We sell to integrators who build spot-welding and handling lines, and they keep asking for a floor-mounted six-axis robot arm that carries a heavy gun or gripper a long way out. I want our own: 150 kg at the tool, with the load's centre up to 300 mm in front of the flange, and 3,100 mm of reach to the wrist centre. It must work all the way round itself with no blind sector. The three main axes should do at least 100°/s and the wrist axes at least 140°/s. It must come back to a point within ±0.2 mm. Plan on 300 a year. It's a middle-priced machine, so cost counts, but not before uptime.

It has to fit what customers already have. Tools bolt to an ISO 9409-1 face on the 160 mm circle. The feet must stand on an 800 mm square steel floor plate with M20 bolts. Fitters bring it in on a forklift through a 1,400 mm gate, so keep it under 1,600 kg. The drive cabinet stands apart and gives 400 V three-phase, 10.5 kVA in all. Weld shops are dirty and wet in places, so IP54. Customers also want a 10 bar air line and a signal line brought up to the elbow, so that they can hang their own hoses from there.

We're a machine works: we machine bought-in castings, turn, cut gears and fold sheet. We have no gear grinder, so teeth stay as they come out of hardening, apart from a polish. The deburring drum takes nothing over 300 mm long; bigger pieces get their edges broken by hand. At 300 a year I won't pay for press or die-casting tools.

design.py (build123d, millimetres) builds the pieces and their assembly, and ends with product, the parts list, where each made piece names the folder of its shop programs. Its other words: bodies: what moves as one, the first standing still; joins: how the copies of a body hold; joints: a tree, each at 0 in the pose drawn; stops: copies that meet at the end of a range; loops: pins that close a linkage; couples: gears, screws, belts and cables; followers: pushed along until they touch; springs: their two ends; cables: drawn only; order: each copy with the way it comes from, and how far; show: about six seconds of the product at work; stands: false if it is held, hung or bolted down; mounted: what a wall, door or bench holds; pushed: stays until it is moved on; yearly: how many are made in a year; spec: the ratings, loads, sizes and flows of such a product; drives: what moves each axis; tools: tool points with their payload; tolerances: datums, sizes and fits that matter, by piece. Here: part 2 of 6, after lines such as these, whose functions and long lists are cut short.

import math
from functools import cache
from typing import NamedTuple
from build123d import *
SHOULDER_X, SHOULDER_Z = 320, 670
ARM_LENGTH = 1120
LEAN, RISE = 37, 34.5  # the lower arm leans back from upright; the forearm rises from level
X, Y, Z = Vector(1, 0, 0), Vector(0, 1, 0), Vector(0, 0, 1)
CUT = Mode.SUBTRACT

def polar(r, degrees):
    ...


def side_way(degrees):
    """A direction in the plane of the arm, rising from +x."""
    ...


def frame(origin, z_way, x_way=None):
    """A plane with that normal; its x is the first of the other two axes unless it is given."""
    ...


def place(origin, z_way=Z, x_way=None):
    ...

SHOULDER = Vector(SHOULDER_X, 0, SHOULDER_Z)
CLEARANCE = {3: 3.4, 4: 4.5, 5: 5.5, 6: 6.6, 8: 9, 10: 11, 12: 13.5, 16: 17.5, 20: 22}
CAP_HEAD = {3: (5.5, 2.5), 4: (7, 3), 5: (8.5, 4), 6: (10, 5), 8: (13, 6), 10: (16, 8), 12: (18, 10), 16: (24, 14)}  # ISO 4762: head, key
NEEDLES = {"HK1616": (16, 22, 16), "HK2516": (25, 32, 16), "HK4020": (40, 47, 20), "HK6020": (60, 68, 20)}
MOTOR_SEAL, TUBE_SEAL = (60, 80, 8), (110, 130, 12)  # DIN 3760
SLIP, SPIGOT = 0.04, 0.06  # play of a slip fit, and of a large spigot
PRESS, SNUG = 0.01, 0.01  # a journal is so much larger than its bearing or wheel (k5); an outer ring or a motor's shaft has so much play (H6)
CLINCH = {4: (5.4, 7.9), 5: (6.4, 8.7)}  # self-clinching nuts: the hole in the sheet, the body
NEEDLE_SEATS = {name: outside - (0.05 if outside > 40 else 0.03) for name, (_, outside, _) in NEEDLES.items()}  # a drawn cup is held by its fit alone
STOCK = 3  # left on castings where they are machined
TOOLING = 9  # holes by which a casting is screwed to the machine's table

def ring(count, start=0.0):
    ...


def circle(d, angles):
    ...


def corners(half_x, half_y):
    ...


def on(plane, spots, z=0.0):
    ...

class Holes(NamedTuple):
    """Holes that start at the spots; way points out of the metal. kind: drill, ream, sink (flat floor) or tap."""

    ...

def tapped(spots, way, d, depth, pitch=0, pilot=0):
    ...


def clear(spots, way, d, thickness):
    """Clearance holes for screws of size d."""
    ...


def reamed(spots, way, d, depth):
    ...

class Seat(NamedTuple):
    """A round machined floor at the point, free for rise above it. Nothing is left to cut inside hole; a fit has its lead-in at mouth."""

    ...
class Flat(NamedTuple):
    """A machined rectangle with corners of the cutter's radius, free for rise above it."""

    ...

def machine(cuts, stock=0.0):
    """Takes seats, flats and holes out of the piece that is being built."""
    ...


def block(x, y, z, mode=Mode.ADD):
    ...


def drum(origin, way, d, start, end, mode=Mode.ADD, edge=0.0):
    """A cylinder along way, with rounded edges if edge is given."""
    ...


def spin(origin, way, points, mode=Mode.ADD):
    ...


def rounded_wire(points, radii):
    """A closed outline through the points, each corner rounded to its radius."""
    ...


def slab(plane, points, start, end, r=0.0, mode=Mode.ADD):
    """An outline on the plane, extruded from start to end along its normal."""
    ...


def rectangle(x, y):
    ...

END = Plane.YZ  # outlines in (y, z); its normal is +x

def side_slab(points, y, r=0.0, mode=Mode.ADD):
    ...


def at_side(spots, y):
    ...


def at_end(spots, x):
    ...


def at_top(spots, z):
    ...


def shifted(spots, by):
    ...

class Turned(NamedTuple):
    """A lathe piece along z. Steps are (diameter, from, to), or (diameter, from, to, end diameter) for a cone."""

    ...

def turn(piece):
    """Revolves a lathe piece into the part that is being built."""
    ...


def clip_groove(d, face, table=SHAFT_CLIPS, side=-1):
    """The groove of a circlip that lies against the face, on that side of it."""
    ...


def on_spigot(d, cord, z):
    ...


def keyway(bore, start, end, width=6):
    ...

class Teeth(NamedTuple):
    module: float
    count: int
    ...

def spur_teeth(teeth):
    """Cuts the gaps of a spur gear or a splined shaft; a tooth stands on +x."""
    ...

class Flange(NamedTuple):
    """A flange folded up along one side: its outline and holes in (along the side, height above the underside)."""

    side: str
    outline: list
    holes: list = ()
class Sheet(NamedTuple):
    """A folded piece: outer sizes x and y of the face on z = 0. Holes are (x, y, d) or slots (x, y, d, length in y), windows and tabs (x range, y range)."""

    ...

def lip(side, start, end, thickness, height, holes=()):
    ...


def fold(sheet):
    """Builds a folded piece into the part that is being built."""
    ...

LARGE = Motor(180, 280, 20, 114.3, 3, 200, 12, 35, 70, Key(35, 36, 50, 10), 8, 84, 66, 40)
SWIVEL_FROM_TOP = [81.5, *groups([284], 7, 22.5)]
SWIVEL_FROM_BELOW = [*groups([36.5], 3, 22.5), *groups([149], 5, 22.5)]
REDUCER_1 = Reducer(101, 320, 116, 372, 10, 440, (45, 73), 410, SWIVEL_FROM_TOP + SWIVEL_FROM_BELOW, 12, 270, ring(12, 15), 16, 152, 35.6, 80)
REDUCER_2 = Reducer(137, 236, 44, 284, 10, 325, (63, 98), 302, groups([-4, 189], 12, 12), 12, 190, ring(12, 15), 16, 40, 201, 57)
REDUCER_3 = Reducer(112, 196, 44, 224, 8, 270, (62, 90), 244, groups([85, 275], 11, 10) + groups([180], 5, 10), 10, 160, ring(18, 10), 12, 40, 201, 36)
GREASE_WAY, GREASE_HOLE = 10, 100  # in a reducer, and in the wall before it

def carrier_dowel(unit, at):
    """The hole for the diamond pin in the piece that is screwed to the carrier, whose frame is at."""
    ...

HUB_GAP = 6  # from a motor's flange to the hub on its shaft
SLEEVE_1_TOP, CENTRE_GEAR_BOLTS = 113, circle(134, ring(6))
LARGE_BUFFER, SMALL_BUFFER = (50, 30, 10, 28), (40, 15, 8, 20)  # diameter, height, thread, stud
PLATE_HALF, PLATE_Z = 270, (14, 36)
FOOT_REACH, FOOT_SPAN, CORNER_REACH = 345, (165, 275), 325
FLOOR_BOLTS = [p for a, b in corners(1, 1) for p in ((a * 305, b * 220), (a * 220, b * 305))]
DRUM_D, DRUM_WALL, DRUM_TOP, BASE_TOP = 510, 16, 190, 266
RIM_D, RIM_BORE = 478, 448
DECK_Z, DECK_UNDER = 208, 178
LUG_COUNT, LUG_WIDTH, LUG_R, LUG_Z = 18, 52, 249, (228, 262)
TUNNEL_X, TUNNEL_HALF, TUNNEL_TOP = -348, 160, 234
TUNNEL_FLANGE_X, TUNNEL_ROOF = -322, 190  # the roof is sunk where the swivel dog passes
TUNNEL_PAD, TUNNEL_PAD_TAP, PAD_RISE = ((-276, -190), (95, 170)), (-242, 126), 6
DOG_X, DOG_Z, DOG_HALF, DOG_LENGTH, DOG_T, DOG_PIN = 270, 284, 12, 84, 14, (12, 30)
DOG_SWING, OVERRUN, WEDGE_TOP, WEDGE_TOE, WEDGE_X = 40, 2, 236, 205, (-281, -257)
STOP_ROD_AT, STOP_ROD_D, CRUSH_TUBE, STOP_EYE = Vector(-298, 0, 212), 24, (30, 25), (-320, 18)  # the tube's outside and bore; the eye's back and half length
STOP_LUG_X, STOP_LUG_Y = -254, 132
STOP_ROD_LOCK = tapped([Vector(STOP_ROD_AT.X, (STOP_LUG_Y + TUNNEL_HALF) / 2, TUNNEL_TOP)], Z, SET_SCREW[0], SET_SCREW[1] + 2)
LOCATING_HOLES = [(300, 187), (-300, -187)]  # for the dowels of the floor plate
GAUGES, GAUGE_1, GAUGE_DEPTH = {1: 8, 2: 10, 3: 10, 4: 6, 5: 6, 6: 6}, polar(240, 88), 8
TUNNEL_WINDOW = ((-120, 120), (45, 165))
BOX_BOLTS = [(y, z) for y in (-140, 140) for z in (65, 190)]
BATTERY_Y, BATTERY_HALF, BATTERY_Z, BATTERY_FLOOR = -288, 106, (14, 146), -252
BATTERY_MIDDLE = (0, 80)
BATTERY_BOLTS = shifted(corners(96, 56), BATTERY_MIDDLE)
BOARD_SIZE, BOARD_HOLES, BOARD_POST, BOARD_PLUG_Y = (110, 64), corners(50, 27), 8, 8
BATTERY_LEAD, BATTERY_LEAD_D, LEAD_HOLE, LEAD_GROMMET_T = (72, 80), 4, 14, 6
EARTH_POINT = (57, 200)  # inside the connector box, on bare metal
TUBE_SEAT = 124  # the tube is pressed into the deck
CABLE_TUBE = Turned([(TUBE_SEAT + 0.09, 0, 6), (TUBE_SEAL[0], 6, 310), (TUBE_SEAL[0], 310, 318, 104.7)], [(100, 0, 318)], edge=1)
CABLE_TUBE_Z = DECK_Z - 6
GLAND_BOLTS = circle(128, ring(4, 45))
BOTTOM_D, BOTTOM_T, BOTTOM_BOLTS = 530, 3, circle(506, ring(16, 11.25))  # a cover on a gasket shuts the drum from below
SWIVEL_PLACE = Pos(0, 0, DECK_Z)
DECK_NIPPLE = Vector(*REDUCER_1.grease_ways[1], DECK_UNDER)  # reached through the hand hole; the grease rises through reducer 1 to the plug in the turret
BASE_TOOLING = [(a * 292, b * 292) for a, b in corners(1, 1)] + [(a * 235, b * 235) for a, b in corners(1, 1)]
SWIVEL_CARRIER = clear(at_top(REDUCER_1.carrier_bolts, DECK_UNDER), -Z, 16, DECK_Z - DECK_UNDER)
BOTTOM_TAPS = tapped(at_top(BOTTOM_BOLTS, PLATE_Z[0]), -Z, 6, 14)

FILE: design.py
BASE_CUTS = [
    *(Flat(Vector(a * 250, b * 250, 0), -Z, 210, 210, 5) for a, b in corners(1, 1)),
    Seat(Vector(0, 0, DECK_UNDER), -Z, 306, 5, 236),
    Seat(Vector(0, 0, PLATE_Z[0]), -Z, BOTTOM_D + 6, 5, DRUM_D - 2 * DRUM_WALL),
    Seat(Vector(0, 0, DECK_Z + 5), Z, 352, 4, REDUCER_1.hub - 6),
    Seat(Vector(0, 0, DECK_Z), Z, REDUCER_1.hub + SPIGOT, 6, 118, 5),
    Seat(Vector(0, 0, CABLE_TUBE_Z), Z, TUBE_SEAT, 7, 100, 6),
    Flat(Vector(TUNNEL_X, 0, 128), -X, 350, 250, 5),
    *(Flat(Vector(0, side * BATTERY_Y, BATTERY_MIDDLE[1]), Y * -side, 236, 150, 5) for side in (1, -1)),
    Holes(at_top(BASE_TOOLING, PLATE_Z[1]), Z, TOOLING, 45),
    clear(at_top(FLOOR_BOLTS, PLATE_Z[1]), Z, 20, PLATE_Z[1] + STOCK),
    SWIVEL_CARRIER,
    tapped(at_end(BOX_BOLTS, TUNNEL_X), -X, 8, 16),
    tapped(at_end([EARTH_POINT], TUNNEL_X), -X, 6, 14),
    *(tapped(at_side(BATTERY_BOLTS, side * BATTERY_Y), Y * -side, 6, 14) for side in (1, -1)),
    tapped(at_side(shifted(BOARD_HOLES, BATTERY_MIDDLE), BATTERY_FLOOR), -Y, 3, 8),
    Holes(at_side([BATTERY_LEAD], BATTERY_FLOOR), -Y, LEAD_HOLE, 36),
    tapped(at_side([TUNNEL_PAD_TAP], -TUNNEL_HALF - PAD_RISE), -Y, 8, 12),
    tapped(at_top(GLAND_BOLTS, DECK_UNDER), -Z, 6, 14),
    BOTTOM_TAPS,
    tapped([DECK_NIPPLE], -Z, 10, 10, 1, DECK_Z - DECK_UNDER + 1),
    carrier_dowel(REDUCER_1, Plane(SWIVEL_PLACE)),
    reamed(at_top(LOCATING_HOLES, 0), -Z, 16, 20),
    reamed(at_top([GAUGE_1], BASE_TOP), Z, GAUGES[1], 2 * GAUGE_DEPTH),
    *(Holes([STOP_ROD_AT + Y * side * TUNNEL_HALF], Y * side, STOP_ROD_D + 0.5, TUNNEL_HALF - STOP_LUG_Y + 1) for side in (1, -1)),
    STOP_ROD_LOCK,
]


def dog_side(z, side):
    """Where the fully swung dog's upper (1) or lower (-1) side passes that height, from its pin."""
    swing = math.radians(DOG_SWING)
    return (DOG_Z - z) * math.tan(swing) + side * DOG_HALF / math.cos(swing)


@cache
def base_casting():
    inner = DRUM_D - 2 * DRUM_WALL
    with BuildPart() as part:
        slab(Plane.XY, corners(PLATE_HALF, PLATE_HALF), *PLATE_Z)
        drum((0, 0, 0), Z, BOTTOM_D, PLATE_Z[0] - STOCK, PLATE_Z[1] - 5)
        for a, b in corners(1, 1):  # each corner has two feet
            slab(Plane.XY, [(a * x, b * y) for x, y in rectangle((200, CORNER_REACH), (200, CORNER_REACH))], *PLATE_Z, 8)
            for x, y in (((255, FOOT_REACH), FOOT_SPAN), (FOOT_SPAN, (255, FOOT_REACH))):
                slab(Plane.XY, [(a * u, b * v) for u, v in rectangle(x, y)], -STOCK, PLATE_Z[1], 6)
        spin((0, 0, 0), Z, [(0, 30), (DRUM_D + 18, 30), (DRUM_D + 18, PLATE_Z[1]), (DRUM_D + 6, 39), (DRUM_D + 2, 46), (DRUM_D - 2, DRUM_TOP - 3), (DRUM_D - 7, DRUM_TOP + 3), (RIM_D + 3, 210), (RIM_D, 216), (RIM_D, BASE_TOP), (0, BASE_TOP)])
        lug = Solid.extrude(Face(rounded_wire(at_end(rectangle((-LUG_WIDTH / 2, LUG_WIDTH / 2), LUG_Z), RIM_BORE / 2), 5)), X * (LUG_R - RIM_BORE / 2))
        add([lug.moved(Rot(0, 0, angle)) for angle in ring(LUG_COUNT, 8)])
        for top, x in ((TUNNEL_TOP, TUNNEL_FLANGE_X), (TUNNEL_ROOF, -150)):
            slab(END, rectangle((-TUNNEL_HALF, TUNNEL_HALF), (PLATE_Z[0], top)), TUNNEL_X - STOCK, x, 10)
        side_slab(rectangle(*TUNNEL_PAD), (-TUNNEL_HALF - PAD_RISE, 5 - TUNNEL_HALF), 5)
        for y in ((-TUNNEL_HALF, -STOP_LUG_Y), (STOP_LUG_Y, TUNNEL_HALF)):
            side_slab(rectangle((TUNNEL_X + 8, STOP_LUG_X), (TUNNEL_ROOF - 14, TUNNEL_TOP)), y, [0, 0, 12, 0])
        slab(Plane.XY, rectangle((240, PLATE_HALF + 10), (-20, 20)), PLATE_Z[0], PLATE_Z[1] + PAD_RISE, 4)
        side_slab(rectangle((-BATTERY_HALF, BATTERY_HALF), BATTERY_Z), (BATTERY_Y - STOCK, STOCK - BATTERY_Y), 5)
        spin((0, 0, 0), Z, [(0, 0), (inner + 2, 0), (inner - 2, DECK_UNDER - 16), (inner - 30, DECK_UNDER - 1), (310, DECK_UNDER - 1), (300, DECK_UNDER - STOCK), (100, DECK_UNDER - STOCK), (100, DECK_Z + 8), (344, DECK_Z + 8), (364, DECK_Z - 6), (RIM_BORE - 14, DECK_Z - 6), (RIM_BORE, DECK_Z + 2), (RIM_BORE, BASE_TOP), (0, BASE_TOP)], CUT)
        slab(END, rectangle(*TUNNEL_WINDOW), TUNNEL_X - 10, -150, 15, CUT)
        with BuildPart(mode=CUT):
            slab(END, rectangle((-TUNNEL_HALF + 16, TUNNEL_HALF - 16), (PLATE_Z[1], TUNNEL_ROOF - 16)), TUNNEL_X + 26, -180, 15)
            drum((0, 0, 0), Z, DRUM_D - 14, 0, BASE_TOP, CUT)
        side_slab(shifted(corners(86, 46), BATTERY_MIDDLE), (BATTERY_Y - 10, BATTERY_FLOOR), 8, CUT)
        side_slab(shifted(corners(86, 46), BATTERY_MIDDLE), (200, 10 - BATTERY_Y), 8, CUT)  # hand hole for the cables
    return part.part


def make_base():
    with BuildPart() as part:
        add(base_casting())
        machine(BASE_CUTS)
    return part.part


WEDGE_SIDE = [(dog_side(max(z, WEDGE_TOE), -1) - polar(DOG_X, OVERRUN)[1], z) for z in (TUNNEL_ROOF, WEDGE_TOE, WEDGE_TOP)]
WEDGE = [*WEDGE_SIDE, *((-y, z) for y, z in WEDGE_SIDE[::-1])]
STOP_EYE_OUTLINE = rectangle((-STOP_EYE[1], STOP_EYE[1]), (TUNNEL_ROOF, WEDGE_TOP - 4))
STOP_EYE_HOLE = Holes([STOP_ROD_AT + Y * STOP_EYE[1]], Y, STOP_ROD_D + 0.5, 2 * STOP_EYE[1] + 1)
STOP_ROD = Turned([(STOP_ROD_D, -TUNNEL_HALF - 4, TUNNEL_HALF + 4)], grooves=[clip_groove(STOP_ROD_D, side * TUNNEL_HALF, side=side) for side in (-1, 1)])


def make_stop_block():
    with BuildPart() as part:
        slab(END, WEDGE, *WEDGE_X)
        slab(END, STOP_EYE_OUTLINE, STOP_EYE[0], WEDGE_X[0])
        machine([STOP_EYE_HOLE])
    return part.part


def make_stop_rod():
    with BuildPart() as part:
        turn(STOP_ROD)
    return part.part


@cache
def make_crush_tube():
    with BuildPart() as part:
        turn(Turned(*([(d, STOP_EYE[1], STOP_LUG_Y)] for d in CRUSH_TUBE), edge=0))
    return part.part


def make_cable_tube():
    with BuildPart() as part:
        turn(CABLE_TUBE)
    return part.part


# The harness is held on each side of axes 1 to 3, and crosses axes 2 and 3 in a corrugated conduit M50. A line is (x, y, diameter)
# The clamps and the gland part in two halves whose screws squeeze rubber inserts onto the lines; each is drawn whole
# The lines are robot cable and hose that bear a twist of 360 degrees a metre; the trunk is drawn in from the elbow before its contacts go into the connectors
TRUNK_LINES = {"power": (9.5, 0, 20), "signal": (-11, 0, 16), "user": (-2, 14.5, 10), "air": (-2, -14.5, 10)}
CONDUIT_D, CONDUIT_BORE, CONDUIT_SOCKET = 50, 42, 40
MOTOR_LINES = {1: [(3, 27, 14), (-22, 17, 8)], 2: [(20, 18, 16), (-11, 24, 8)]}  # in the tube
LEAD_LINES = {1: [(12, 12, 14), (-12, 12, 8)], 2: [(12, -12, 16), (-12, -12, 8)]}  # the same leads in their clamp
TRUNK_IN_TUBE, SQUEEZE = -16, 0.4
GLAND_FLANGE, GLAND_BODY = (150, 6), (96, 22)  # diameter and length
TUBE_LINES = [*MOTOR_LINES[1], *MOTOR_LINES[2], *((x, y + TRUNK_IN_TUBE, d) for x, y, d in TRUNK_LINES.values())]
CLAMP_HALF, CLAMP_T, CLAMP_BOLTS, CLAMP_SINK = (43, 33), 30, (-33, 33), 8  # DIN 3015-1, size 6
CLAMP_MOUTH = 65


def line_holes(lines):
    for x, y, d in lines:
        with Locations((x, y)):
            Circle(d / 2, mode=CUT)


def make_tube_gland():
    with BuildPart() as part:
        drum((0, 0, 0), Z, GLAND_FLANGE[0], -GLAND_FLANGE[1], 0)
        drum((0, 0, 0), Z, GLAND_BODY[0], 0, GLAND_BODY[1])
        machine([clear(at_top(GLAND_BOLTS, 0), Z, 6, GLAND_FLANGE[1]), *(Holes([Vector(x, y, GLAND_BODY[1])], Z, d, 40) for x, y, d in TUBE_LINES)])
    return part.part


def make_lead_grommet():
    with BuildPart() as part:
        with BuildSketch():
            Circle(LEAD_HOLE / 2 + SQUEEZE)
            line_holes([(0, 0, BATTERY_LEAD_D)])
        extrude(amount=LEAD_GROMMET_T)
    return part.part


def clamp_pad(at, depth):
    """The cast pad under a harness clamp that lies in the frame at."""
    slab(at, rectangle((3 - CLAMP_HALF[0], CLAMP_HALF[0] - 3), (-CLAMP_HALF[1] - depth, -CLAMP_HALF[1])), -CLAMP_T / 2, CLAMP_T / 2, 2)


def clamp_taps(at):
    return tapped(on(at, [(x, -CLAMP_HALF[1]) for x in CLAMP_BOLTS]), at.y_dir, 6, 14)


CLAMP_HOLES = clear([Vector(x, CLAMP_HALF[1] - CLAMP_SINK, 0) for x in CLAMP_BOLTS], Y, 6, 2 * CLAMP_HALF[1])


def build_clamp(lines):
    with BuildSketch(mode=Mode.PRIVATE) as section:
        RectangleRounded(2 * CLAMP_HALF[0], 2 * CLAMP_HALF[1], 2)
        line_holes(lines)
    extrude(section.sketch, CLAMP_T / 2, both=True)
    machine([CLAMP_HOLES, Holes([spot + Y * CLAMP_SINK for spot in CLAMP_HOLES.spots], Y, 11, CLAMP_SINK, "sink")])


def conduit_socket(d, start, mouth):
    """A sleeve whose bell mouth keeps the conduit from kinking."""
    drum((0, 0, 0), Z, d, start, mouth)
    spin((0, 0, 0), Z, [(0, mouth - CONDUIT_SOCKET), (CONDUIT_D + 0.5, mouth - CONDUIT_SOCKET), (CONDUIT_D + 0.5, mouth - 16), (CONDUIT_D + 3, mouth - 6), (CONDUIT_D + 8, mouth), (0, mouth)], CUT)
    machine([Holes([Vector(x, y, mouth)], Z, line, mouth - start) for x, y, line in TRUNK_LINES.values()])


def make_harness_clamp():
    with BuildPart() as part:
        build_clamp(TRUNK_LINES.values())
        conduit_socket(2 * CLAMP_HALF[1] - 2, CLAMP_T / 2, CLAMP_MOUTH)
    return part.part


def make_lead_clamp():
    with BuildPart() as part:
        build_clamp([*LEAD_LINES[1], *LEAD_LINES[2]])
    return part.part


# The connector box, its panel and hood. On them x runs across the robot.
# The box's corners and its laps with the panel are closed with seam sealer, which is not drawn
BOX_HALF, BOX_Z, BOX_DEPTH, BOX_T = 280, (22, 258), 110, 2.5
PANEL_X = TUNNEL_X - BOX_DEPTH - 4
PANEL_SCREWS = [(z, 12) for z in (36, 90, 146, 194)] + [(z, 88) for z in (146, 194)]  # height, and how far before the panel
HOOD_SCREWS = [(y, 190) for y in (-210, -70, 70, 210)]
CONNECTORS = {"Power connector": (70, 95), "Signal connector": (-80, 95)}
CONNECTOR_HALVES = {"Power connector": 65, "Signal connector": 51.5}  # bulkhead housings, sizes 24 B and 16 B: holes 130 x 32 and 103 x 32, cut-outs 113 x 35 and 86 x 35
USER_SOCKET, AIR_INLET = (-235, 135), (215, 95)
PANEL_EARTH = (160, 150)  # the panel's own earth stud, with the paint masked round it
BOX_PLACE = place((TUNNEL_X, 0, 0), -X, -Y)
PANEL_PLACE = place((PANEL_X, 0, 0), X, Y)
CONNECTOR_BOX = Sheet(
    BOX_T, (-BOX_HALF, BOX_HALF), BOX_Z,
    [*(lip(s, BOX_Z[0] + 2 * BOX_T, BOX_Z[1] - 2 * BOX_T, BOX_T, BOX_DEPTH, [(z, TUNNEL_X - PANEL_X - h, CLINCH[5][0]) for z, h in PANEL_SCREWS]) for s in ("+x", "-x")),
     *(lip(s, 2 * BOX_T - BOX_HALF, BOX_HALF - 2 * BOX_T, BOX_T, BOX_DEPTH) for s in ("+y", "-y"))],
    [*((y, z, CLEARANCE[8]) for y, z in BOX_BOLTS), (-EARTH_POINT[0], EARTH_POINT[1], CLEARANCE[6])], [TUNNEL_WINDOW])
BOX_NUTS = [Holes(CONNECTOR_BOX.spots(f.side, f.holes), CONNECTOR_BOX.wall(f.side)[2], 5, BOX_T) for f in CONNECTOR_BOX.flanges if f.holes]
CONNECTOR_SPOTS = [spot for name, middle in CONNECTORS.items() for spot in shifted(corners(CONNECTOR_HALVES[name], 16), middle)]
PANEL_NUTS = [Holes(at_top(HOOD_SCREWS, 0), -Z, 5, BOX_T), Holes(at_top(CONNECTOR_SPOTS, 0), -Z, 4, BOX_T)]
CONNECTOR_PANEL = Sheet(
    BOX_T, (-BOX_HALF - BOX_T, BOX_HALF + BOX_T), BOX_Z,
    [lip(s, *BOX_Z, BOX_T, 106, [(z, h, CLEARANCE[5]) for z, h in PANEL_SCREWS]) for s in ("+x", "-x")],
    [(*USER_SOCKET, 20.5), (*AIR_INLET, 20.5), (*PANEL_EARTH, 6), *((spot.X, spot.Y, CLINCH[nuts.d][0]) for nuts in PANEL_NUTS for spot in nuts.spots)],
    [((y - half + 8.5, y + half - 8.5), (z - 17.5, z + 17.5)) for (y, z), half in zip(CONNECTORS.values(), CONNECTOR_HALVES.values())])
HOOD_TOP, HOOD_REACH, HOOD_DROP, HOOD_LIP, HOOD_HALF = 268, 168, 108, 44, BOX_HALF + BOX_T
HOOD_PLACE = place((PANEL_X, 0, HOOD_TOP), -Z, Y)  # y runs forward
HOOD = Sheet(
    BOX_T, (-HOOD_HALF, HOOD_HALF), (-HOOD_REACH, 0),
    [*(Flange(s, [(2 * BOX_T - HOOD_REACH, 2 * BOX_T), (2 * BOX_T - HOOD_REACH, HOOD_LIP), (-66, HOOD_DROP), (-2 * BOX_T, HOOD_DROP), (-2 * BOX_T, 2 * BOX_T)]) for s in ("+x", "-x")),
     lip("-y", 2 * BOX_T - HOOD_HALF, HOOD_HALF - 2 * BOX_T, BOX_T, HOOD_LIP), lip("+y", 2 * BOX_T - HOOD_HALF, HOOD_HALF - 2 * BOX_T, BOX_T, 92, [(y, HOOD_TOP - z, CLEARANCE[5]) for y, z in HOOD_SCREWS])])
GASKET_T, GASKET_GAP = 1.5, 1.2  # as cut, and as its cover squeezes it
BASE_COVER = Sheet(3, (-BATTERY_HALF, BATTERY_HALF), BATTERY_Z, holes=[(*spot, CLEARANCE[6]) for spot in BATTERY_BOLTS])
BASE_GASKET = BASE_COVER._replace(thickness=GASKET_T, windows=[((-86, 86), (BATTERY_MIDDLE[1] - 46, BATTERY_MIDDLE[1] + 46))])


def make_connector_box():
    with BuildPart() as part:
        fold(CONNECTOR_BOX)
    return part.part


def make_connector_panel():
    with BuildPart() as part:
        fold(CONNECTOR_PANEL)
    return part.part


def make_connector_hood():
    with BuildPart() as part:
        fold(HOOD)
    return part.part


@cache
def make_base_cover():
    with BuildPart() as part:
        fold(BASE_COVER)
    return part.part


@cache
def make_base_gasket():
    with BuildPart() as part:
        fold(BASE_GASKET)
    return part.part


BOTTOM_HOLES, BOTTOM_OPENING = [(*spot, CLEARANCE[6]) for spot in BOTTOM_BOLTS], DRUM_D - 2 * DRUM_WALL + 4


def build_disc(d, thickness, holes):
    with BuildSketch(mode=Mode.PRIVATE) as face:
        Circle(d / 2)
        line_holes(holes)
    extrude(face.sketch, thickness)


def make_bottom_cover():
    with BuildPart() as part:
        build_disc(BOTTOM_D, BOTTOM_T, BOTTOM_HOLES)
    return part.part


def make_bottom_gasket():
    with BuildPart() as part:
        build_disc(BOTTOM_D, GASKET_T, [*BOTTOM_HOLES, (0, 0, BOTTOM_OPENING)])
    return part.part


BOARD_T, CELL_HOLDERS, HOLDER_PEGS = 1.6, [(12, 11), (12, -11)], [(-2.75, -6), (-49.23, 6)]  # two AA holders


def make_battery_board():
    with BuildPart() as part:
        with BuildSketch():
            Rectangle(*BOARD_SIZE)
            with Locations(*BOARD_HOLES):
                Circle(1.6, mode=CUT)
            with Locations(*CELL_HOLDERS), Locations(*HOLDER_PEGS):
                Circle(1.32, mode=CUT)
        extrude(amount=BOARD_T)
    return part.part


@cache
def make_board_post():
    """A hexagon standoff M3, with a stud."""
    with BuildPart() as part:
        with BuildSketch():
            RegularPolygon(2.75, 6, major_radius=False)
        extrude(amount=BOARD_POST)
        drum((0, 0, 0), Z, 3, -6, 0)
        drum((0, 0, 0), Z, 3, BOARD_POST - 6, BOARD_POST, CUT)
    return part.part


@cache
def make_connector(name):
    """A heavy rectangular connector in its bulkhead housing with a locking lever."""
    half = CONNECTOR_HALVES[name]
    with BuildPart() as part:
        slab(Plane.XY, corners(half + 5, 22), 0, 4, 4)
        slab(Plane.XY, corners(half - 5, 21), 4, 29, 5)
        slab(Plane.XY, corners(half - 9.5, 17), -18, 0, 5)
        slab(Plane.XY, corners(half - 9.5, 17), 14, 29, 3, CUT)
        slab(Plane.XY, rectangle((-40, 40), (21, 30)), 16, 24, 3)
        machine([clear(at_top(corners(half, 16), 4), Z, 4, 4)])
    return part.part


@cache
def make_user_socket():
    """A round socket with an M20 x 1.5 thread, under its screw cap."""
    with BuildPart() as part:
        turn(Turned([(20, -14, 0), (36, 0, 12), (32, 12, 26), (42, 26, 58)], edge=1))
    return part.part


@cache
def make_air_coupling():
    """A bulkhead coupling with an M20 x 1.5 thread."""
    with BuildPart() as part:
        turn(Turned([(20, -14, 0), (36, 0, 12), (28, 12, 38)], [(14, 20, 38)], edge=1))
    return part.part


@cache
def make_thin_nut(thread, across, height):
    with BuildPart() as part:
        with BuildSketch():
            RegularPolygon(across / 2, 6, major_radius=False)
            Circle(thread / 2, mode=CUT)
        extrude(amount=height)
    return part.part


# ---------------------------------------------------------------- Turret
TURRET_SEAT, TURRET_CEILING = DECK_Z + REDUCER_1.flange_z[1], 362
SKIRT_D, SKIRT_Z, RING_D, RING_TOP, DOME_D, DOME_TOP = 500, 272, 456, 335, 376, 415
CENTRE_TEETH, SWIVEL_TEETH = Teeth(2.5, 114, 0, 29), Teeth(2.5, 20, 131, 164)
CENTRE_GEAR_Z = DECK_Z + SLEEVE_1_TOP - 4
SWIVEL_MOTOR_ANGLE, SWIVEL_MOTOR_Z = 140, 485
SWIVEL_MOTOR = polar((CENTRE_TEETH.pitch + SWIVEL_TEETH.pitch) / 2, SWIVEL_MOTOR_ANGLE)
SWIVEL_MOTOR_SEAT = frame((*SWIVEL_MOTOR, SWIVEL_MOTOR_Z), -Z, Vector(polar(1, SWIVEL_MOTOR_ANGLE - 90)))
SWIVEL_SEAL_Z = SWIVEL_MOTOR_Z - 19
PINION_BEARING_Z, PINION_HOLE = 373, 72  # a needle bearing carries the pinion just above its teeth
DOG_BRACKET, DOG_SLOT = ((-106, 106), (240, 304)), 16
DOG_PLACE = place((DOG_X - DOG_T / 2, 0, DOG_Z), X)
BOSS_D, BOSS_Y, HUB_Y = 490, (-5, 180), 180
CARRIER_2_Y, CARRIER_2_WALL = 48, 56
PLATE_D, PLATE_T, PLATE_SPIGOT, PLATE_BOLTS = 296, 26, 240, circle(272, ring(8, 22.5))  # motor plates
SHOULDER_REDUCER = frame(SHOULDER + Y * CARRIER_2_Y, -Y, side_way(90 + LEAN))
SHOULDER_PLATE = frame(SHOULDER + Y * (HUB_Y + PLATE_T), -Y, X)
BALANCER_Y, CHEEK_GAP, CHEEK_T = -210, 163, 42
TRUNNION, TRUNNION_D, TRUNNION_BOLTS = (-278, 692), 55, circle(84, ring(6, 0))
CHEEK_FACES = (BALANCER_Y - CHEEK_GAP - CHEEK_T, BALANCER_Y + CHEEK_GAP + CHEEK_T)
CHEEK_OUTLINE = [(-278, 300), (98, 300), (98, 522), (-262, 782), (-366, 724), (-334, 642), (-278, 590)]
FAR_CHEEK_OUTLINE = [(-278, 300), (-100, 300), (-100, 420), (-196, 500), (-196, 770), (-372, 750), (-338, 640), (-278, 590)]
FORK_Y, FORK_Z, FORK_XS, FORK_SLOT_X, FORK_SLOT_Z = 415, 351, (90, -185), 30, -21
FORK_BOLTS = [(x - side * FORK_SLOT_X + dx, FORK_Z + FORK_SLOT_Z) for x, side in zip(FORK_XS, (1, -1)) for dx in (-20, 20)]
CHEEK_PADS = [(-164, 431), (-9, 429), (53, 412)]
CHEEK_TOOLING = [(-166, 533), (-130, 533)]
STOP_R, STOP_Y, STOP_ANGLES = 296, 15, (-37, 118.5)  # the shoulder's buffers; the rear one stops the arm before it reaches the balancer
STOP_LUG = [(-75, 0), (34, 0), (34, 30), (-25, 105), (-75, 80)], [(-48, 44), (8, 44), (-27, 89), (-48, 78)]  # outline, and its pocket on the far side
LIFTING_LUG, LIFTING_EYE = [(400, 860), (420, 905), (520, 917), (578, 868), (525, 800)], (517, 873)
EYEBOLT_SEAT, EYEBOLT_WAY = Vector(562, 79, 887), side_way(50)
TURRET_TOOLING_Z = [*((x, y, 325) for x in (-200, -85, 30) for y in (-345, -280)), (-200, 398, 396), (100, 398, 396), (-264, 280, 396), (156, 300, 385)]
TURRET_TOOLING_Y = shifted(circle(380, (-10, 10, 30, 60, 80, 100, 120, 150, 170, 190)), (SHOULDER_X, SHOULDER_Z))
TURRET_OUTLET = Vector(-30, -118, DOME_TOP)  # old grease leaves here
BOSS_HOLE_R, BOSS_HOLE_ANGLES = 205, (154, 205)  # in the lower arm; the first takes the gauge pin


def buffer_seat(centre, r, angle, side, y, height):
    """The face that carries a stop buffer whose top lies on the radius at that angle."""
    way = side_way(angle + side * 90)
    return frame(centre + side_way(angle) * r + Y * y - way * height, way, Y)


SHOULDER_BUFFERS = [buffer_seat(SHOULDER, STOP_R, angle, side, STOP_Y, LARGE_BUFFER[1]) for angle, side in zip(STOP_ANGLES, (1, -1))]
SWIVEL_CASE_TOP = clear(at_top(circle(REDUCER_1.case_pcd, SWIVEL_FROM_TOP), RING_TOP), Z, 12, RING_TOP - TURRET_SEAT + STOCK)
SHOULDER_CARRIER = clear(on(SHOULDER_REDUCER, REDUCER_2.carrier_bolts, -CARRIER_2_WALL), Y, 16, CARRIER_2_WALL)


def trunnion_cuts(y, way):
    at = Vector(TRUNNION[0], y, TRUNNION[1])
    return [Seat(at, way, 150, 5, TRUNNION_D - 6), Seat(at - way * (CHEEK_T + 4), way, TRUNNION_D + SLIP, CHEEK_T + 5, TRUNNION_D - 6, CHEEK_T + 4), tapped(at_side(shifted(TRUNNION_BOLTS, TRUNNION), y), way, 8, 18)]


def boss_clamp(angle, tilt):
    """A clamp on the far rim of the shoulder boss; its lines run tilted from the rim's tangent toward the far side."""
    along, across = polar(1, tilt)
    heading = side_way(angle - 90) * along + Y * across
    return frame(SHOULDER + side_way(angle) * (BOSS_D / 2 + CLAMP_RISE + CLAMP_HALF[1]) + Y * CLAMP_Y, heading, side_way(angle).cross(heading))


CLAMP_Y, CLAMP_RISE = 142, 8  # the clamps and the conduit lie beyond the lane of the stop lugs, the buffers and the stop pin
TURRET_CLAMP, LEAD_CLAMP = boss_clamp(153, 62), boss_clamp(180, 90)
# A plastic ring over axis 1 turns with the turret and holds the lines off the cable tube
PEDESTAL_X, GUIDE_Z, GUIDE_T, GUIDE_HALF, GUIDE_HOLE, GUIDE_BORE, GUIDE_BOLTS = 60, 545, 3, 52, 84, 76, [(8, 25), (38, 25)]
CABLE_GUIDE = Sheet(GUIDE_T, (-GUIDE_HALF, PEDESTAL_X), (-GUIDE_HALF, GUIDE_HALF), [lip("+x", -GUIDE_HALF, GUIDE_HALF, GUIDE_T, 36, [(*spot, CLEARANCE[6]) for spot in GUIDE_BOLTS])], [(0, 0, GUIDE_HOLE)])
GUIDE_TAPS = tapped([Vector(PEDESTAL_X, y, GUIDE_Z + z) for y, z in GUIDE_BOLTS], -X, 6, 15)
TURRET_CUTS = [
    Seat(Vector(0, 0, TURRET_SEAT), -Z, REDUCER_1.flange + 6, 14, REDUCER_1.body - 6),
    Seat(Vector(0, 0, TURRET_SEAT + 30), -Z, REDUCER_1.body + SPIGOT, 31, 312, 30),
    Seat(Vector(0, 0, TURRET_CEILING), -Z, 170, 4, TUBE_SEAL[1] - 6),
    Seat(Vector(0, 0, TURRET_CEILING + 13), -Z, TUBE_SEAL[1], 14, 116, 13),
    Seat(Vector(*SWIVEL_MOTOR, SWIVEL_MOTOR_Z), Z, 252, 4, LARGE.pilot - 6),
    Seat(Vector(*SWIVEL_MOTOR, SWIVEL_MOTOR_Z - 5), Z, LARGE.pilot, 6, MOTOR_SEAL[1] - 6, 5),
    Seat(Vector(*SWIVEL_MOTOR, SWIVEL_SEAL_Z), Z, MOTOR_SEAL[1], 15, PINION_HOLE, 14),
    Seat(Vector(*SWIVEL_MOTOR, PINION_BEARING_Z), Z, NEEDLE_SEATS["HK6020"], SWIVEL_MOTOR_Z - PINION_BEARING_Z, NEEDLES["HK6020"][0] + 2, NEEDLES["HK6020"][2]),
    Seat(SHOULDER + Y * (CARRIER_2_Y - 5), -Y, REDUCER_2.body + 12, 56, REDUCER_2.hub - 6),
    Seat(SHOULDER + Y * CARRIER_2_Y, -Y, REDUCER_2.hub + SPIGOT, 6, GREASE_HOLE, 5),
    Seat(SHOULDER + Y * HUB_Y, Y, 320, 5, PLATE_SPIGOT - 6),
    Seat(SHOULDER + Y * (CARRIER_2_Y + CARRIER_2_WALL), Y, PLATE_SPIGOT, 77, 150, HUB_Y - CARRIER_2_Y - CARRIER_2_WALL),
    *trunnion_cuts(CHEEK_FACES[0], -Y),
    *trunnion_cuts(CHEEK_FACES[1], Y),
    *(Flat(Vector(-48, side * FORK_Y, FORK_Z), Y * side, 470, 100, 5) for side in (1, -1)),
    *(Holes([Vector(spot)], Z, TOOLING, spot[2] - 270) for spot in TURRET_TOOLING_Z),
    Holes(at_side(TURRET_TOOLING_Y, BOSS_Y[0]), -Y, TOOLING, 40),
    Holes(at_side(CHEEK_TOOLING, CHEEK_FACES[0]), -Y, TOOLING, CHEEK_T + 2),
    SWIVEL_CASE_TOP,
    tapped(at_top(circle(REDUCER_1.case_pcd, SWIVEL_FROM_BELOW), TURRET_SEAT), -Z, 12, 26),
    tapped(on(SWIVEL_MOTOR_SEAT, LARGE.bolts), Z, 12, 24),
    SHOULDER_CARRIER,
    tapped(on(SHOULDER_PLATE, PLATE_BOLTS, PLATE_T), Y, 10, 22),
    *(tapped(at_side(FORK_BOLTS, side * FORK_Y), Y * side, 12, 24) for side in (1, -1)),
    tapped(at_side(CHEEK_PADS, -FORK_Y - 2), -Y, 10, 16),
    Holes(at_side([LIFTING_EYE], 65), -Y, 18, 30),
    tapped([EYEBOLT_SEAT], EYEBOLT_WAY, 12, 20),
    *(tapped([seat.origin], seat.z_dir, 10, 31) for seat in SHOULDER_BUFFERS),
    clamp_taps(TURRET_CLAMP),
    clamp_taps(LEAD_CLAMP),
    GUIDE_TAPS,
    tapped([TURRET_OUTLET], Z, 10, 10, 1, DOME_TOP - TURRET_CEILING + 4),
    carrier_dowel(REDUCER_2, SHOULDER_REDUCER),
    reamed([Vector(DOG_X + DOG_SLOT, 0, DOG_Z)], X, DOG_PIN[0], 2 * DOG_SLOT + 1),
    reamed(at_top([GAUGE_1], SKIRT_Z + 12), Z, GAUGES[1], 14),
    reamed([SHOULDER + side_way(90 + BOSS_HOLE_ANGLES[0]) * BOSS_HOLE_R + Y * (BOSS_Y[0] - 7)], -Y, GAUGES[2], 2 * GAUGE_DEPTH),
]

@cache
def turret_casting():
    near, far = CHEEK_FACES
    wall, middle = near + 5, (SHOULDER_X, SHOULDER_Z)
    with BuildPart() as part:
        spin((0, 0, 0), Z, [(0, SKIRT_Z), (SKIRT_D, SKIRT_Z), (SKIRT_D, SKIRT_Z + 8), (RING_D + 6, SKIRT_Z + 13), (RING_D, SKIRT_Z + 18), (RING_D - 2, RING_TOP - 3), (RING_D - 8, RING_TOP), (DOME_D + 4, RING_TOP), (DOME_D - 2, RING_TOP + 4), (DOME_D - 8, DOME_TOP - 12), (DOME_D - 32, DOME_TOP), (0, DOME_TOP)])
        # shoulder boss on its pedestal, with the stop lugs and a lifting lug
        drum(SHOULDER, Y, BOSS_D, *BOSS_Y, edge=8)
        side_slab([(PEDESTAL_X, 300), (195, 286), (236, 288), (356, 386), (436, 420), (436, 520), (85, 640), (PEDESTAL_X, 600)], (BOSS_Y[0] - 7, BOSS_Y[1] - 10), [0, 0, 20, 60, 0, 0, 0, 0])
        side_slab([(190, 286), (262, 290), (368, 392), (225, 345)], (-50, 0), 6)
        slab(END, [(-92, RING_TOP - 3), (-48, 418), (0, 418), (0, RING_TOP - 3)], 172, 188)
        # bracket of the swivel dog
        slab(END, rectangle(*DOG_BRACKET), DOG_X - DOG_SLOT, DOG_X + DOG_SLOT, 6)
        block((DOG_X + DOG_SLOT - 1, DOG_X + DOG_SLOT + 4), (-37, 37), (DOG_BRACKET[1][0], 259))
        block((190, DOG_X), (DOG_BRACKET[0][0] + 2, DOG_BRACKET[0][1] - 2), (SKIRT_Z, 298))
        slab(END, [(side * dog_side(z, 1), z) for side in (1, -1) for z in (WEDGE_TOP, DOG_Z)[::side]], DOG_X - DOG_SLOT / 2, DOG_X + DOG_SLOT / 2, mode=CUT)
        drum((DOG_X, 0, DOG_Z), X, 2 * DOG_HALF + 8, -DOG_SLOT / 2, DOG_SLOT / 2, CUT)
        for seat, side in zip(SHOULDER_BUFFERS, (1, -1)):
            radial = seat.z_dir.cross(Y) * -side
            lug, pocket = ([tuple(seat.origin + radial * a - seat.z_dir * b)[::2] for a, b in outline] for outline in STOP_LUG)
            side_slab(lug, (-16, 70), [0, 5, 10, 0, 0])
            side_slab(pocket, (14, 75), 5, CUT)
        side_slab(LIFTING_LUG, (65, 93), [0, 10, 50, 30, 0])
        drum(EYEBOLT_SEAT, EYEBOLT_WAY, 24, -16, 0)
        clamp_pad(TURRET_CLAMP, 2 * CLAMP_RISE)
        clamp_pad(LEAD_CLAMP, 2 * CLAMP_RISE)
        # the balancer's cheeks, their floor and front wall
        side_slab(CHEEK_OUTLINE, (wall, BALANCER_Y - CHEEK_GAP), [0, 0, 20, 62, 45, 60, 60])
        side_slab(FAR_CHEEK_OUTLINE, (BALANCER_Y + CHEEK_GAP, far - 5), [0, 0, 30, 30, 70, 50, 60, 60])
        for y in ((near - STOCK, near + 20), (far - 20, far + STOCK)):
            drum((TRUNNION[0], 0, TRUNNION[1]), Y, 116, *y)
        block((-270, 96), (wall + 5, -100), (302, 325))
        slab(END, [(wall + 5, 304), (-172, 304), (-172, 466), (-376, 466), (-376, 510), (wall + 5, 510)], 72, 97, [0, 0, 10, 35, 0, 0])
        slab(END, rectangle((-388, -200), (325, 444)), 60, 110, 14, CUT)
        for x, z in CHEEK_PADS:
            side_slab(shifted(corners(17, 17), (x, z)), (-FORK_Y - 2, wall + 5), 4)
        side_slab(rectangle((-186, -110), (517, 549)), (near, wall + 5), 5)
        # frame for the fork pockets
        slab(END, rectangle((wall + 5, FORK_Y - 10), (300.5, 396)), -277, -251, 4)
        for y in ((FORK_Y - 34, FORK_Y + STOCK), (-FORK_Y - STOCK, 34 - FORK_Y)):
            side_slab(rectangle((-272, 170), (FORK_Z - 45, FORK_Z + 45)), y, 5)
        # pedestal of motor 1
        drum((*SWIVEL_MOTOR, 0), Z, 130, 300, SWIVEL_MOTOR_Z - 20)
        slab(SWIVEL_MOTOR_SEAT, corners(91, 91), -STOCK, 36, 18)
        # hollows
        spin((0, 0, 0), Z, [(0, 260), (312, 260), (312, 352), (296, DOME_TOP - 22), (176, DOME_TOP - 22), (160, TURRET_CEILING - STOCK), (116, TURRET_CEILING - STOCK), (116, DOME_TOP - 4), (124, DOME_TOP + 1), (0, DOME_TOP + 1)], CUT)
        drum((*SWIVEL_MOTOR, 0), Z, PINION_HOLE, TURRET_SEAT + 22, SWIVEL_MOTOR_Z + 5, CUT)
        spin((*SWIVEL_MOTOR, PINION_BEARING_Z), Z, [(NEEDLES["HK6020"][0] + 2, -7), (100, -7), (100, 27), (PINION_HOLE, 27), (PINION_HOLE, NEEDLES["HK6020"][2]), (NEEDLES["HK6020"][0] + 2, NEEDLES["HK6020"][2])])
        drum(SHOULDER, Y, PLATE_D + 4, BOSS_Y[1] - 10, HUB_Y + STOCK)
        drum(SHOULDER, Y, GREASE_HOLE, 0, HUB_Y, CUT)
        spin(SHOULDER, Y, [(BOSS_D - 36, 30), (BOSS_D - 48, 22), (346, 22), (334, 30), (334, 62), (PLATE_D + 4, 84), (PLATE_D + 4, BOSS_Y[1] + 5), (BOSS_D - 32, BOSS_Y[1] + 5)], CUT)
        for angle in ring(4, 45):
            side_slab([(p.X, p.Z) for p in (SHOULDER + side_way(angle) * a + side_way(angle + 90) * b for a, b in rectangle((140, BOSS_D / 2 - 8), (-8, 8)))], (15, BOSS_Y[1] - 20))
        side_slab([(84, 440), (200, 420), (215, 320), (232, 312), (330, 398), (215, 432), (130, 495), (84, 560)], (14, BOSS_Y[1]), 0, CUT)
        with BuildPart(mode=CUT):
            side_slab(rectangle((110, 225), (RING_TOP + 3, 445)), (30, BOSS_Y[1]))
            drum((0, 0, 0), Z, DOME_D + 6, 0, DOME_TOP + 3, CUT)
            drum(SHOULDER, Y, BOSS_D + 4, 0, HUB_Y, CUT)
        slab(END, [(116, 287), (378, 287), (405, 306), (405, 385), (116, 385)], 143, 169, 4)  # front bar of the frame
    return part.part


def make_turret():
    with BuildPart() as part:
        add(turret_casting())
        machine(TURRET_CUTS)
    return part.part


def make_cable_guide():
    with BuildPart() as part:
        fold(CABLE_GUIDE)
    return part.part


def make_guide_ring():
    """A snap bushing with a rounded bore."""
    with BuildPart() as part:
        turn(Turned([(GUIDE_HOLE - 1, -8, 0, GUIDE_HOLE + 1), (GUIDE_HOLE, 0, GUIDE_T), (GUIDE_HOLE + 8, GUIDE_T, GUIDE_T + 6)], [(GUIDE_BORE, -8, GUIDE_T + 6)], edge=0))
        fillet([edge for edge in edges().filter_by(GeomType.CIRCLE) if edge.radius < GUIDE_BORE / 2 + 0.1], 3)
    return part.part


DOG_OUTLINE, DOG_RADII, DOG_HOLE = rectangle((-DOG_HALF, DOG_HALF), (-DOG_LENGTH, DOG_HALF)), [4, 4, 10, 10], Holes([Z * DOG_T], Z, DOG_PIN[0] + 0.3, DOG_T + 1)


def make_swivel_dog():
    with BuildPart() as part:
        slab(Plane.XY, DOG_OUTLINE, 0, DOG_T, DOG_RADII)
        machine([DOG_HOLE])
    return part.part


CENTRE_GEAR = Turned([(CENTRE_TEETH.tip, 0, 29)], [(REDUCER_1.input + SLIP, 0, 4), (118, 4, 19), (244, 19, 29)])
CENTRE_GEAR_HOLES = clear(at_top(CENTRE_GEAR_BOLTS, 19), Z, 8, 15)


def make_centre_gear():
    with BuildPart() as part:
        turn(CENTRE_GEAR)
        spur_teeth(CENTRE_TEETH)
        machine([CENTRE_GEAR_HOLES])
    return part.part


def pinion_blank(motor, outside, teeth, sink, neck=()):
    """A pinion that sits on a motor's shaft, against its end, and is drawn on by a screw."""
    floor, screw = motor.shaft_length - HUB_GAP, motor.end_thread
    return Turned(outside, [(motor.shaft + SNUG, 0, floor), (CLEARANCE[screw], floor, teeth.end - sink), (CAP_HEAD[screw][0] + 1, teeth.end - sink, teeth.end)], neck)


def keyway_length(motor):
    return motor.shaft_length - HUB_GAP - 4


def build_pinion(blank, teeth, motor):
    turn(blank)
    spur_teeth(teeth)
    keyway(motor.shaft, 0, keyway_length(motor), motor.key.width)


# The teeth are smaller than the seal's lip, and a cone leads the track in; the neck lets the hob run out
SWIVEL_CONE = (108, 114)
SWIVEL_PINION = pinion_blank(LARGE, [(MOTOR_SEAL[0], 0, SWIVEL_CONE[0]), (MOTOR_SEAL[0], *SWIVEL_CONE, SWIVEL_TEETH.tip), (SWIVEL_TEETH.tip, SWIVEL_CONE[1], SWIVEL_TEETH.end)], SWIVEL_TEETH, 8, [(43, SWIVEL_CONE[1], SWIVEL_TEETH.start)])


def make_swivel_pinion():
    with BuildPart() as part:
        build_pinion(SWIVEL_PINION, SWIVEL_TEETH, LARGE)
    return part.part


# The plate of motors 2 and 3; the motor lies on z = 0.
PLATE_O_RING, PLATE_SEAL_Z = on_spigot(PLATE_SPIGOT, 3, PLATE_T + 4.5), 18
MOTOR_PLATE = Turned([(PLATE_D, 0, PLATE_T), (PLATE_SPIGOT - SPIGOT, PLATE_T, PLATE_T + 9)], [(LARGE.pilot, 0, 5), (MOTOR_SEAL[1], 5, PLATE_SEAL_Z), (70, PLATE_SEAL_Z, PLATE_T + 9)], [PLATE_O_RING.groove], edge=1)
PLATE_PORTS, GUARD_BOLTS = [(-104, 0)], PLATE_BOLTS[1:3]  # grease goes in here, passes the reducer and leaves by a plug in the lower arm
PLATE_HOLES = clear(at_top(PLATE_BOLTS, 0), -Z, 10, PLATE_T)
MOTOR_PLATE_CUTS = [PLATE_HOLES, tapped(at_top(LARGE.bolts, 0), -Z, 12, 23), tapped(at_top(PLATE_PORTS, 0), -Z, 10, 12, 1, PLATE_T + 10)]
DRAIN_AT, DRAIN_SIZE = Vector(0, -70, 0), (76, 8, 7)  # a slot under the motor lets out what passes the seal: length, width, depth


@cache
def make_motor_plate():
    with BuildPart() as part:
        turn(MOTOR_PLATE)
        machine(MOTOR_PLATE_CUTS)
        with BuildSketch():
            with Locations(DRAIN_AT):
                SlotOverall(*DRAIN_SIZE[:2], rotation=90)
        extrude(amount=DRAIN_SIZE[2], mode=CUT)
    return part.part


GUARD_T, GUARD_RISE = 5, 144  # the guard hangs on the two upper screws of the motor plate
GUARD_PLACE = place(SHOULDER_PLATE.origin + Z * GUARD_RISE, -Z, X)  # y runs toward the plate
GUARD_REACH = 298
MOTOR_GUARD = Sheet(GUARD_T, (-96, 96), (-GUARD_REACH, 0), [*(lip(s, -GUARD_REACH, -22, GUARD_T, 30) for s in ("+x", "-x")), lip("+y", -86, 86, GUARD_T, 32)])
GUARD_HOLES = clear(MOTOR_GUARD.spots("+y", [(x, GUARD_RISE - z) for x, z in GUARD_BOLTS]), Y, 10, GUARD_T)


def make_motor_guard():
    with BuildPart() as part:
        fold(MOTOR_GUARD)
        machine([GUARD_HOLES])
    return part.part


# A fork pocket: its tube runs along x, its inner wall lies on y = 0.
FORK_TUBE = dict(width=200, height=90, wall=10, r=15, length=160)
FORK_SLOT = (62, 22)


def fork_holes(hand):
    return clear(at_side([(hand * FORK_SLOT_X + dx, FORK_SLOT_Z) for dx in (-20, 20)], 0), Y, 12, FORK_TUBE["wall"])


def build_fork_pocket(hand):
    width, height, wall, r, length = FORK_TUBE.values()
    with BuildSketch(Plane.YZ, mode=Mode.PRIVATE) as section:
        with Locations((-width / 2, 0)):
            RectangleRounded(width, height, r)
            RectangleRounded(width - 2 * wall, height - 2 * wall, r - wall, mode=CUT)
    extrude(section.sketch, length / 2, both=True)
    with BuildSketch(Plane.XZ.offset(width), mode=Mode.PRIVATE) as slot:  # the screws and their driver pass here
        with Locations((hand * FORK_SLOT_X, FORK_SLOT_Z)):
            SlotOverall(*FORK_SLOT)
    extrude(slot.sketch, -wall - 1, mode=CUT)
    machine([fork_holes(hand)])


@cache
def make_fork_pocket_left():
    with BuildPart() as part:
        build_fork_pocket(-1)
    return part.part


@cache
def make_fork_pocket_right():
    with BuildPart() as part:
        build_fork_pocket(1)
    return part.part


# ---------------------------------------------------------------- Lower arm: x along it, y to its rear, z outward
ARM_WALL, SPOT_FACE = 14, 2
ARM_BOSS_D, ARM_BOSS_Z = 480, (22, 108)
ELBOW_BOSS_R, ELBOW_POCKET_D, ELBOW_FLOOR = 162, 292, 248
HOOD_POCKET, HOOD_POCKET_D, HOOD_WEB = (12, -18), 392, (178, 38)  # the web carries the outer ear: its distance and direction
CARRIER_3_Y = -118
ELBOW_SEAT = REDUCER_3.flange_z[1] - CARRIER_3_Y
SHOULDER_SEAT = REDUCER_2.flange_z[1] - CARRIER_2_Y
FACE = Plane((430, 0, 311), (1, 0, 0.057), (-0.057, 0, 1))  # the flat of the outer face
# x, rear edge, front edge, how far the front and the rear swell toward the inner side, top at the rear and at the front, inner face
# The rear is hollow where it leans over the balancer's can
ARM_ROWS = [
    (-160, 30, -170, 3, 4, 100, 100, 28),
    (-100, 104, -219, 3, 4, 160, 120, 27),
    (-30, 184, -238, 5, 4, 258, 152, 26),
    (40, 200, -243, 10, 4, 272, 188, 25),
    (130, 146, -246, 26, 4, 275, 235, 25),
    (215, 58, -243, 42, 4, 283, 268, 27),
    (320, 30, -220, 48, 4, 301, 299, 40),
    (430, 38, -192, 46, 1, 311, 311, 70),
    (670, 66, -150, 50, -13, 325, 325, 149),
    (800, 76, -130, 40, -15, 332, 332, 177),
    (900, 88, -122, 22, -4, 338, 338, 196),
    (980, 116, -130, 9, 4, 342, 342, 205),
    (1050, 146, -148, 4, 4, 346, 346, 212),
    (1120, 158, -158, 4, 4, 350, 350, 212),
]
ARM_HOLLOW, BOSS_POCKET, BOSS_RIBS = (130, 985), (184, 224, 90), {0: 16, 60: 16, 125: 16, BOSS_HOLE_ANGLES[0]: 24, 180: 56, 240: 16, 300: 16}
ARM_PANEL = [(320, -12), (520, 16), (760, 44), (925, 68), (952, -10), (985, -94), (820, -100), (660, -126), (480, -157), (320, -190)]
ARM_OPENINGS = [((822, -30), 68, 68, 0), ((630, -60), 150, 72, 7), ((441, -98), 72, 72, 0)]  # middle, length, width, slant
ARM_PADS = [(905, -52), (901, 22), (358, -135), (356, -62)]
# The trunk goes into the arm and out again through two steel pipes, which lean to the rear. The upper one stays 35 clear of all that the elbow's covers sweep
ARM_WINDOWS, WINDOW_HALF, WINDOW_R = {"Lower": (397, -118, 18), "Upper": (590, -88, -11)}, (54, 34), 30  # middle, and how far the pipe is turned toward the elbow
ENTRY_HALF, ENTRY_T, ENTRY_SINK, ENTRY_BOLTS = (68, 46), 5, 10, corners(58, 36)  # the plates that carry the pipes are sunk into the inner wall
PIPE_D, PIPE_BORE, PIPE_LEAN, PIPE_FOOT, PIPE_LENGTHS = 60, 54, 45, 12, {"Lower": 185, "Upper": 325}
HOLDER_GRIP, HOLDER_MOUTH = 30, 54  # of the conduit holder, from the pipe's end
HOLDER_SLIT, HOLDER_EAR, HOLDER_BOLTS = 2, 12, [(-45, -15), (-45, 30)]  # two screws draw it shut on the pipe, the lines and the conduit
CRANK_PIN, EAR_D, EAR_TOP, EAR_GAP, PIN_D = (-25, 168), 116, 275, 33, 40
# A bridge between the ears keeps the outer one from bending under the balancer's pull; the rod's slot lies behind it
EAR_BRIDGE, BRIDGE_TOP = [(-58, 122), (-30, 88), (14, 96), (22, 135), (36, 160), (56, 160), (86, 146), (112, 126), (146, 98), (156, 112), (96, 158), (38, 206), (-50, 190)], 262
ROD_SLOT, EYE_ROOM = [(-125, 122), (-25, 135), (165, 150), (165, 260), (-125, 260)], 94
ROD_PIN_BOLTS = circle(80, ring(6, 20))
SHOULDER_STOP, ELBOW_STOP, ELBOW_STOP_Z = (223, -194), (935, -100), 195
STOP_PINS = [(40, 62, 40), (36, 42, 35)]  # shoulder and elbow: diameter, how far it stands out, how deep it is pressed in
ARM_OUTLETS = [Vector(-51, 4, ARM_BOSS_Z[1] - 4), Vector(ARM_LENGTH, -80, ELBOW_FLOOR + 9)]  # old grease leaves reducers 2 and 3 here
ARM_KNOB, REAR_KNOB, RIM_TOP = (150, -294, 40), (790, 64, 314), 353
RIM_BOSS_R, RIM_BOSS_ANGLES = 155, (-37, 40)
RIM_BOSSES = circle(2 * RIM_BOSS_R, RIM_BOSS_ANGLES)
ARM_TOOLING = [*circle(2 * BOSS_HOLE_R, BOSS_HOLE_ANGLES), *shifted(RIM_BOSSES, (ARM_LENGTH, 0))]
SHOULDER_CASE = clear(at_top(REDUCER_2.case_bolts, ARM_BOSS_Z[1] - SPOT_FACE), Z, 12, ARM_BOSS_Z[1] - SHOULDER_SEAT)
ELBOW_CASE = clear(at_top(shifted(REDUCER_3.case_bolts, (ARM_LENGTH, 0)), ELBOW_FLOOR), Z, 10, ELBOW_FLOOR - ELBOW_SEAT)


def between(rows, x):
    """The row at x, on curves that pass through the rows and never overshoot them."""
    k = max(i for i in range(len(rows) - 1) if rows[i][0] <= x)
    rate = lambda i: [(b - a) / (rows[i + 1][0] - rows[i][0]) for a, b in zip(rows[i], rows[i + 1])]
    slope = lambda i: [2 * p * q / (p + q) if p * q > 0 else 0 for p, q in zip(rate(max(i - 1, 0)), rate(min(i, len(rows) - 2)))]
    h = rows[k + 1][0] - rows[k][0]
    t = (x - rows[k][0]) / h
    return [(1 + 2 * t) * (1 - t) ** 2 * a + t * (1 - t) ** 2 * h * p + t * t * (3 - 2 * t) * b + t * t * (t - 1) * h * q for a, b, p, q in zip(rows[k], rows[k + 1], slope(k), slope(k + 1))]


def entry_frame(x, y, slant):
    """The seat of an entry plate: z points out of the arm's inner wall, x the way that its pipe leans."""
    before, here, after = (between(ARM_ROWS, x + step)[-1] for step in (-WINDOW_HALF[0], 0, WINDOW_HALF[0]))
    along = Vector(2 * WINDOW_HALF[0], 0, after - before).normalized()
    outward, (rear, forward) = Y.cross(along), polar(1, slant)
    return frame(Vector(x, y, here) - outward * ENTRY_SINK, outward, Y * rear + along * forward)


ENTRY_FRAMES = {name: entry_frame(*window) for name, window in ARM_WINDOWS.items()}
ENTRY_TAPS = {name: tapped(on(entry, ENTRY_BOLTS), entry.z_dir, 6, 13) for name, entry in ENTRY_FRAMES.items()}
ARM_CUTS = [
    Seat(Vector(0, 0, ARM_BOSS_Z[0]), -Z, ARM_BOSS_D + 20, 5, REDUCER_2.flange + 2),
    Seat(Vector(0, 0, SHOULDER_SEAT), -Z, REDUCER_2.flange + 8, 32, REDUCER_2.body - 6),
    Seat(Vector(0, 0, SHOULDER_SEAT + 42), -Z, REDUCER_2.body + SPIGOT, 43, 250, 42),
    Seat(Vector(*SHOULDER_STOP, ARM_BOSS_Z[0]), -Z, 84, 5),
    Seat(Vector(ARM_LENGTH, 0, ELBOW_SEAT), -Z, 290, 16, REDUCER_3.body - 6),
    Seat(Vector(ARM_LENGTH, 0, ELBOW_SEAT + 25), -Z, REDUCER_3.body + SPIGOT, 26, 196, 25),
    Seat(Vector(*ELBOW_STOP, ELBOW_STOP_Z), -Z, 74, 5),
    *(Seat(Vector(*spot, z + depth), -Z, d, depth + 1, mouth=depth) for spot, z, (d, _, depth) in zip((SHOULDER_STOP, ELBOW_STOP), (ARM_BOSS_Z[0], ELBOW_STOP_Z), STOP_PINS)),
    Seat(Vector(*CRANK_PIN, EAR_TOP), Z, EAR_D + 8, 8),
    Holes(at_top(ARM_TOOLING[:2], ARM_BOSS_Z[1]), Z, TOOLING, 95),
    Holes(at_top(ARM_TOOLING[2:], 360), Z, TOOLING, 156),
    Holes(at_top(REDUCER_2.case_bolts, ARM_BOSS_Z[1]), Z, 20, SPOT_FACE, "sink"),
    SHOULDER_CASE,
    Holes([spot + Z * SPOT_FACE for spot in ELBOW_CASE.spots], Z, 18, SPOT_FACE, "sink"),
    ELBOW_CASE,
    reamed([Vector(*CRANK_PIN, EAR_TOP)], Z, PIN_D + SLIP, 142),
    tapped(at_top(shifted(ROD_PIN_BOLTS, CRANK_PIN), EAR_TOP), Z, 6, 14),
    tapped([Vector(x + dx, y, FACE.origin.Z + 0.057 * (x - FACE.origin.X)) for x, y in ARM_PADS for dx in (-17, 17)], Z, 6, 10),
    *ENTRY_TAPS.values(),
    *(tapped([spot], Z, 10, 10, 1, spot.Z - floor + 1) for spot, floor in zip(ARM_OUTLETS, (SHOULDER_SEAT + 42, ELBOW_SEAT + 25))),
    reamed(at_top(ARM_TOOLING[:1], ARM_BOSS_Z[1]), Z, GAUGES[2], ARM_BOSS_Z[1] - ARM_BOSS_Z[0] + 1),
    Holes(at_top(ARM_TOOLING[2:3], 360), Z, GAUGES[3] + 1, 360 - ELBOW_FLOOR),
    reamed(at_top(ARM_TOOLING[2:3], ELBOW_SEAT + 2), -Z, GAUGES[3], ELBOW_FLOOR - ELBOW_SEAT),
]


def arm_section(row, wall=0.0):
    x, rear, front, swell, rear_swell, rear_top, front_top, inner = row
    crease, side = inner + min(48, 0.4 * (front_top - inner)), 1.08 * wall
    points = [(rear - side, rear_top - 1.4 * wall), (front + side, front_top - 1.4 * wall), (front - swell + side, crease), (front - 0.7 * swell + 4 + side, inner + side), (rear + 0.3 * rear_swell - 3 - side, inner + side), (rear + rear_swell - side, crease)]
    r, spots, turns = min(15, 0.2 * (rear - front)), at_end(points, x), []
    for before, corner, after, reach in zip([spots[-1], *spots], spots, [*spots[1:], spots[0]], (r, r, 6, r, r, 6)):
        turns.append([corner + (before - corner).normalized() * reach, corner, corner + (after - corner).normalized() * reach])
    return Wire([edge for turn, following in zip(turns, [*turns[1:], turns[0]]) for edge in (Edge.make_bezier(*turn), Edge.make_line(turn[2], following[0]))])
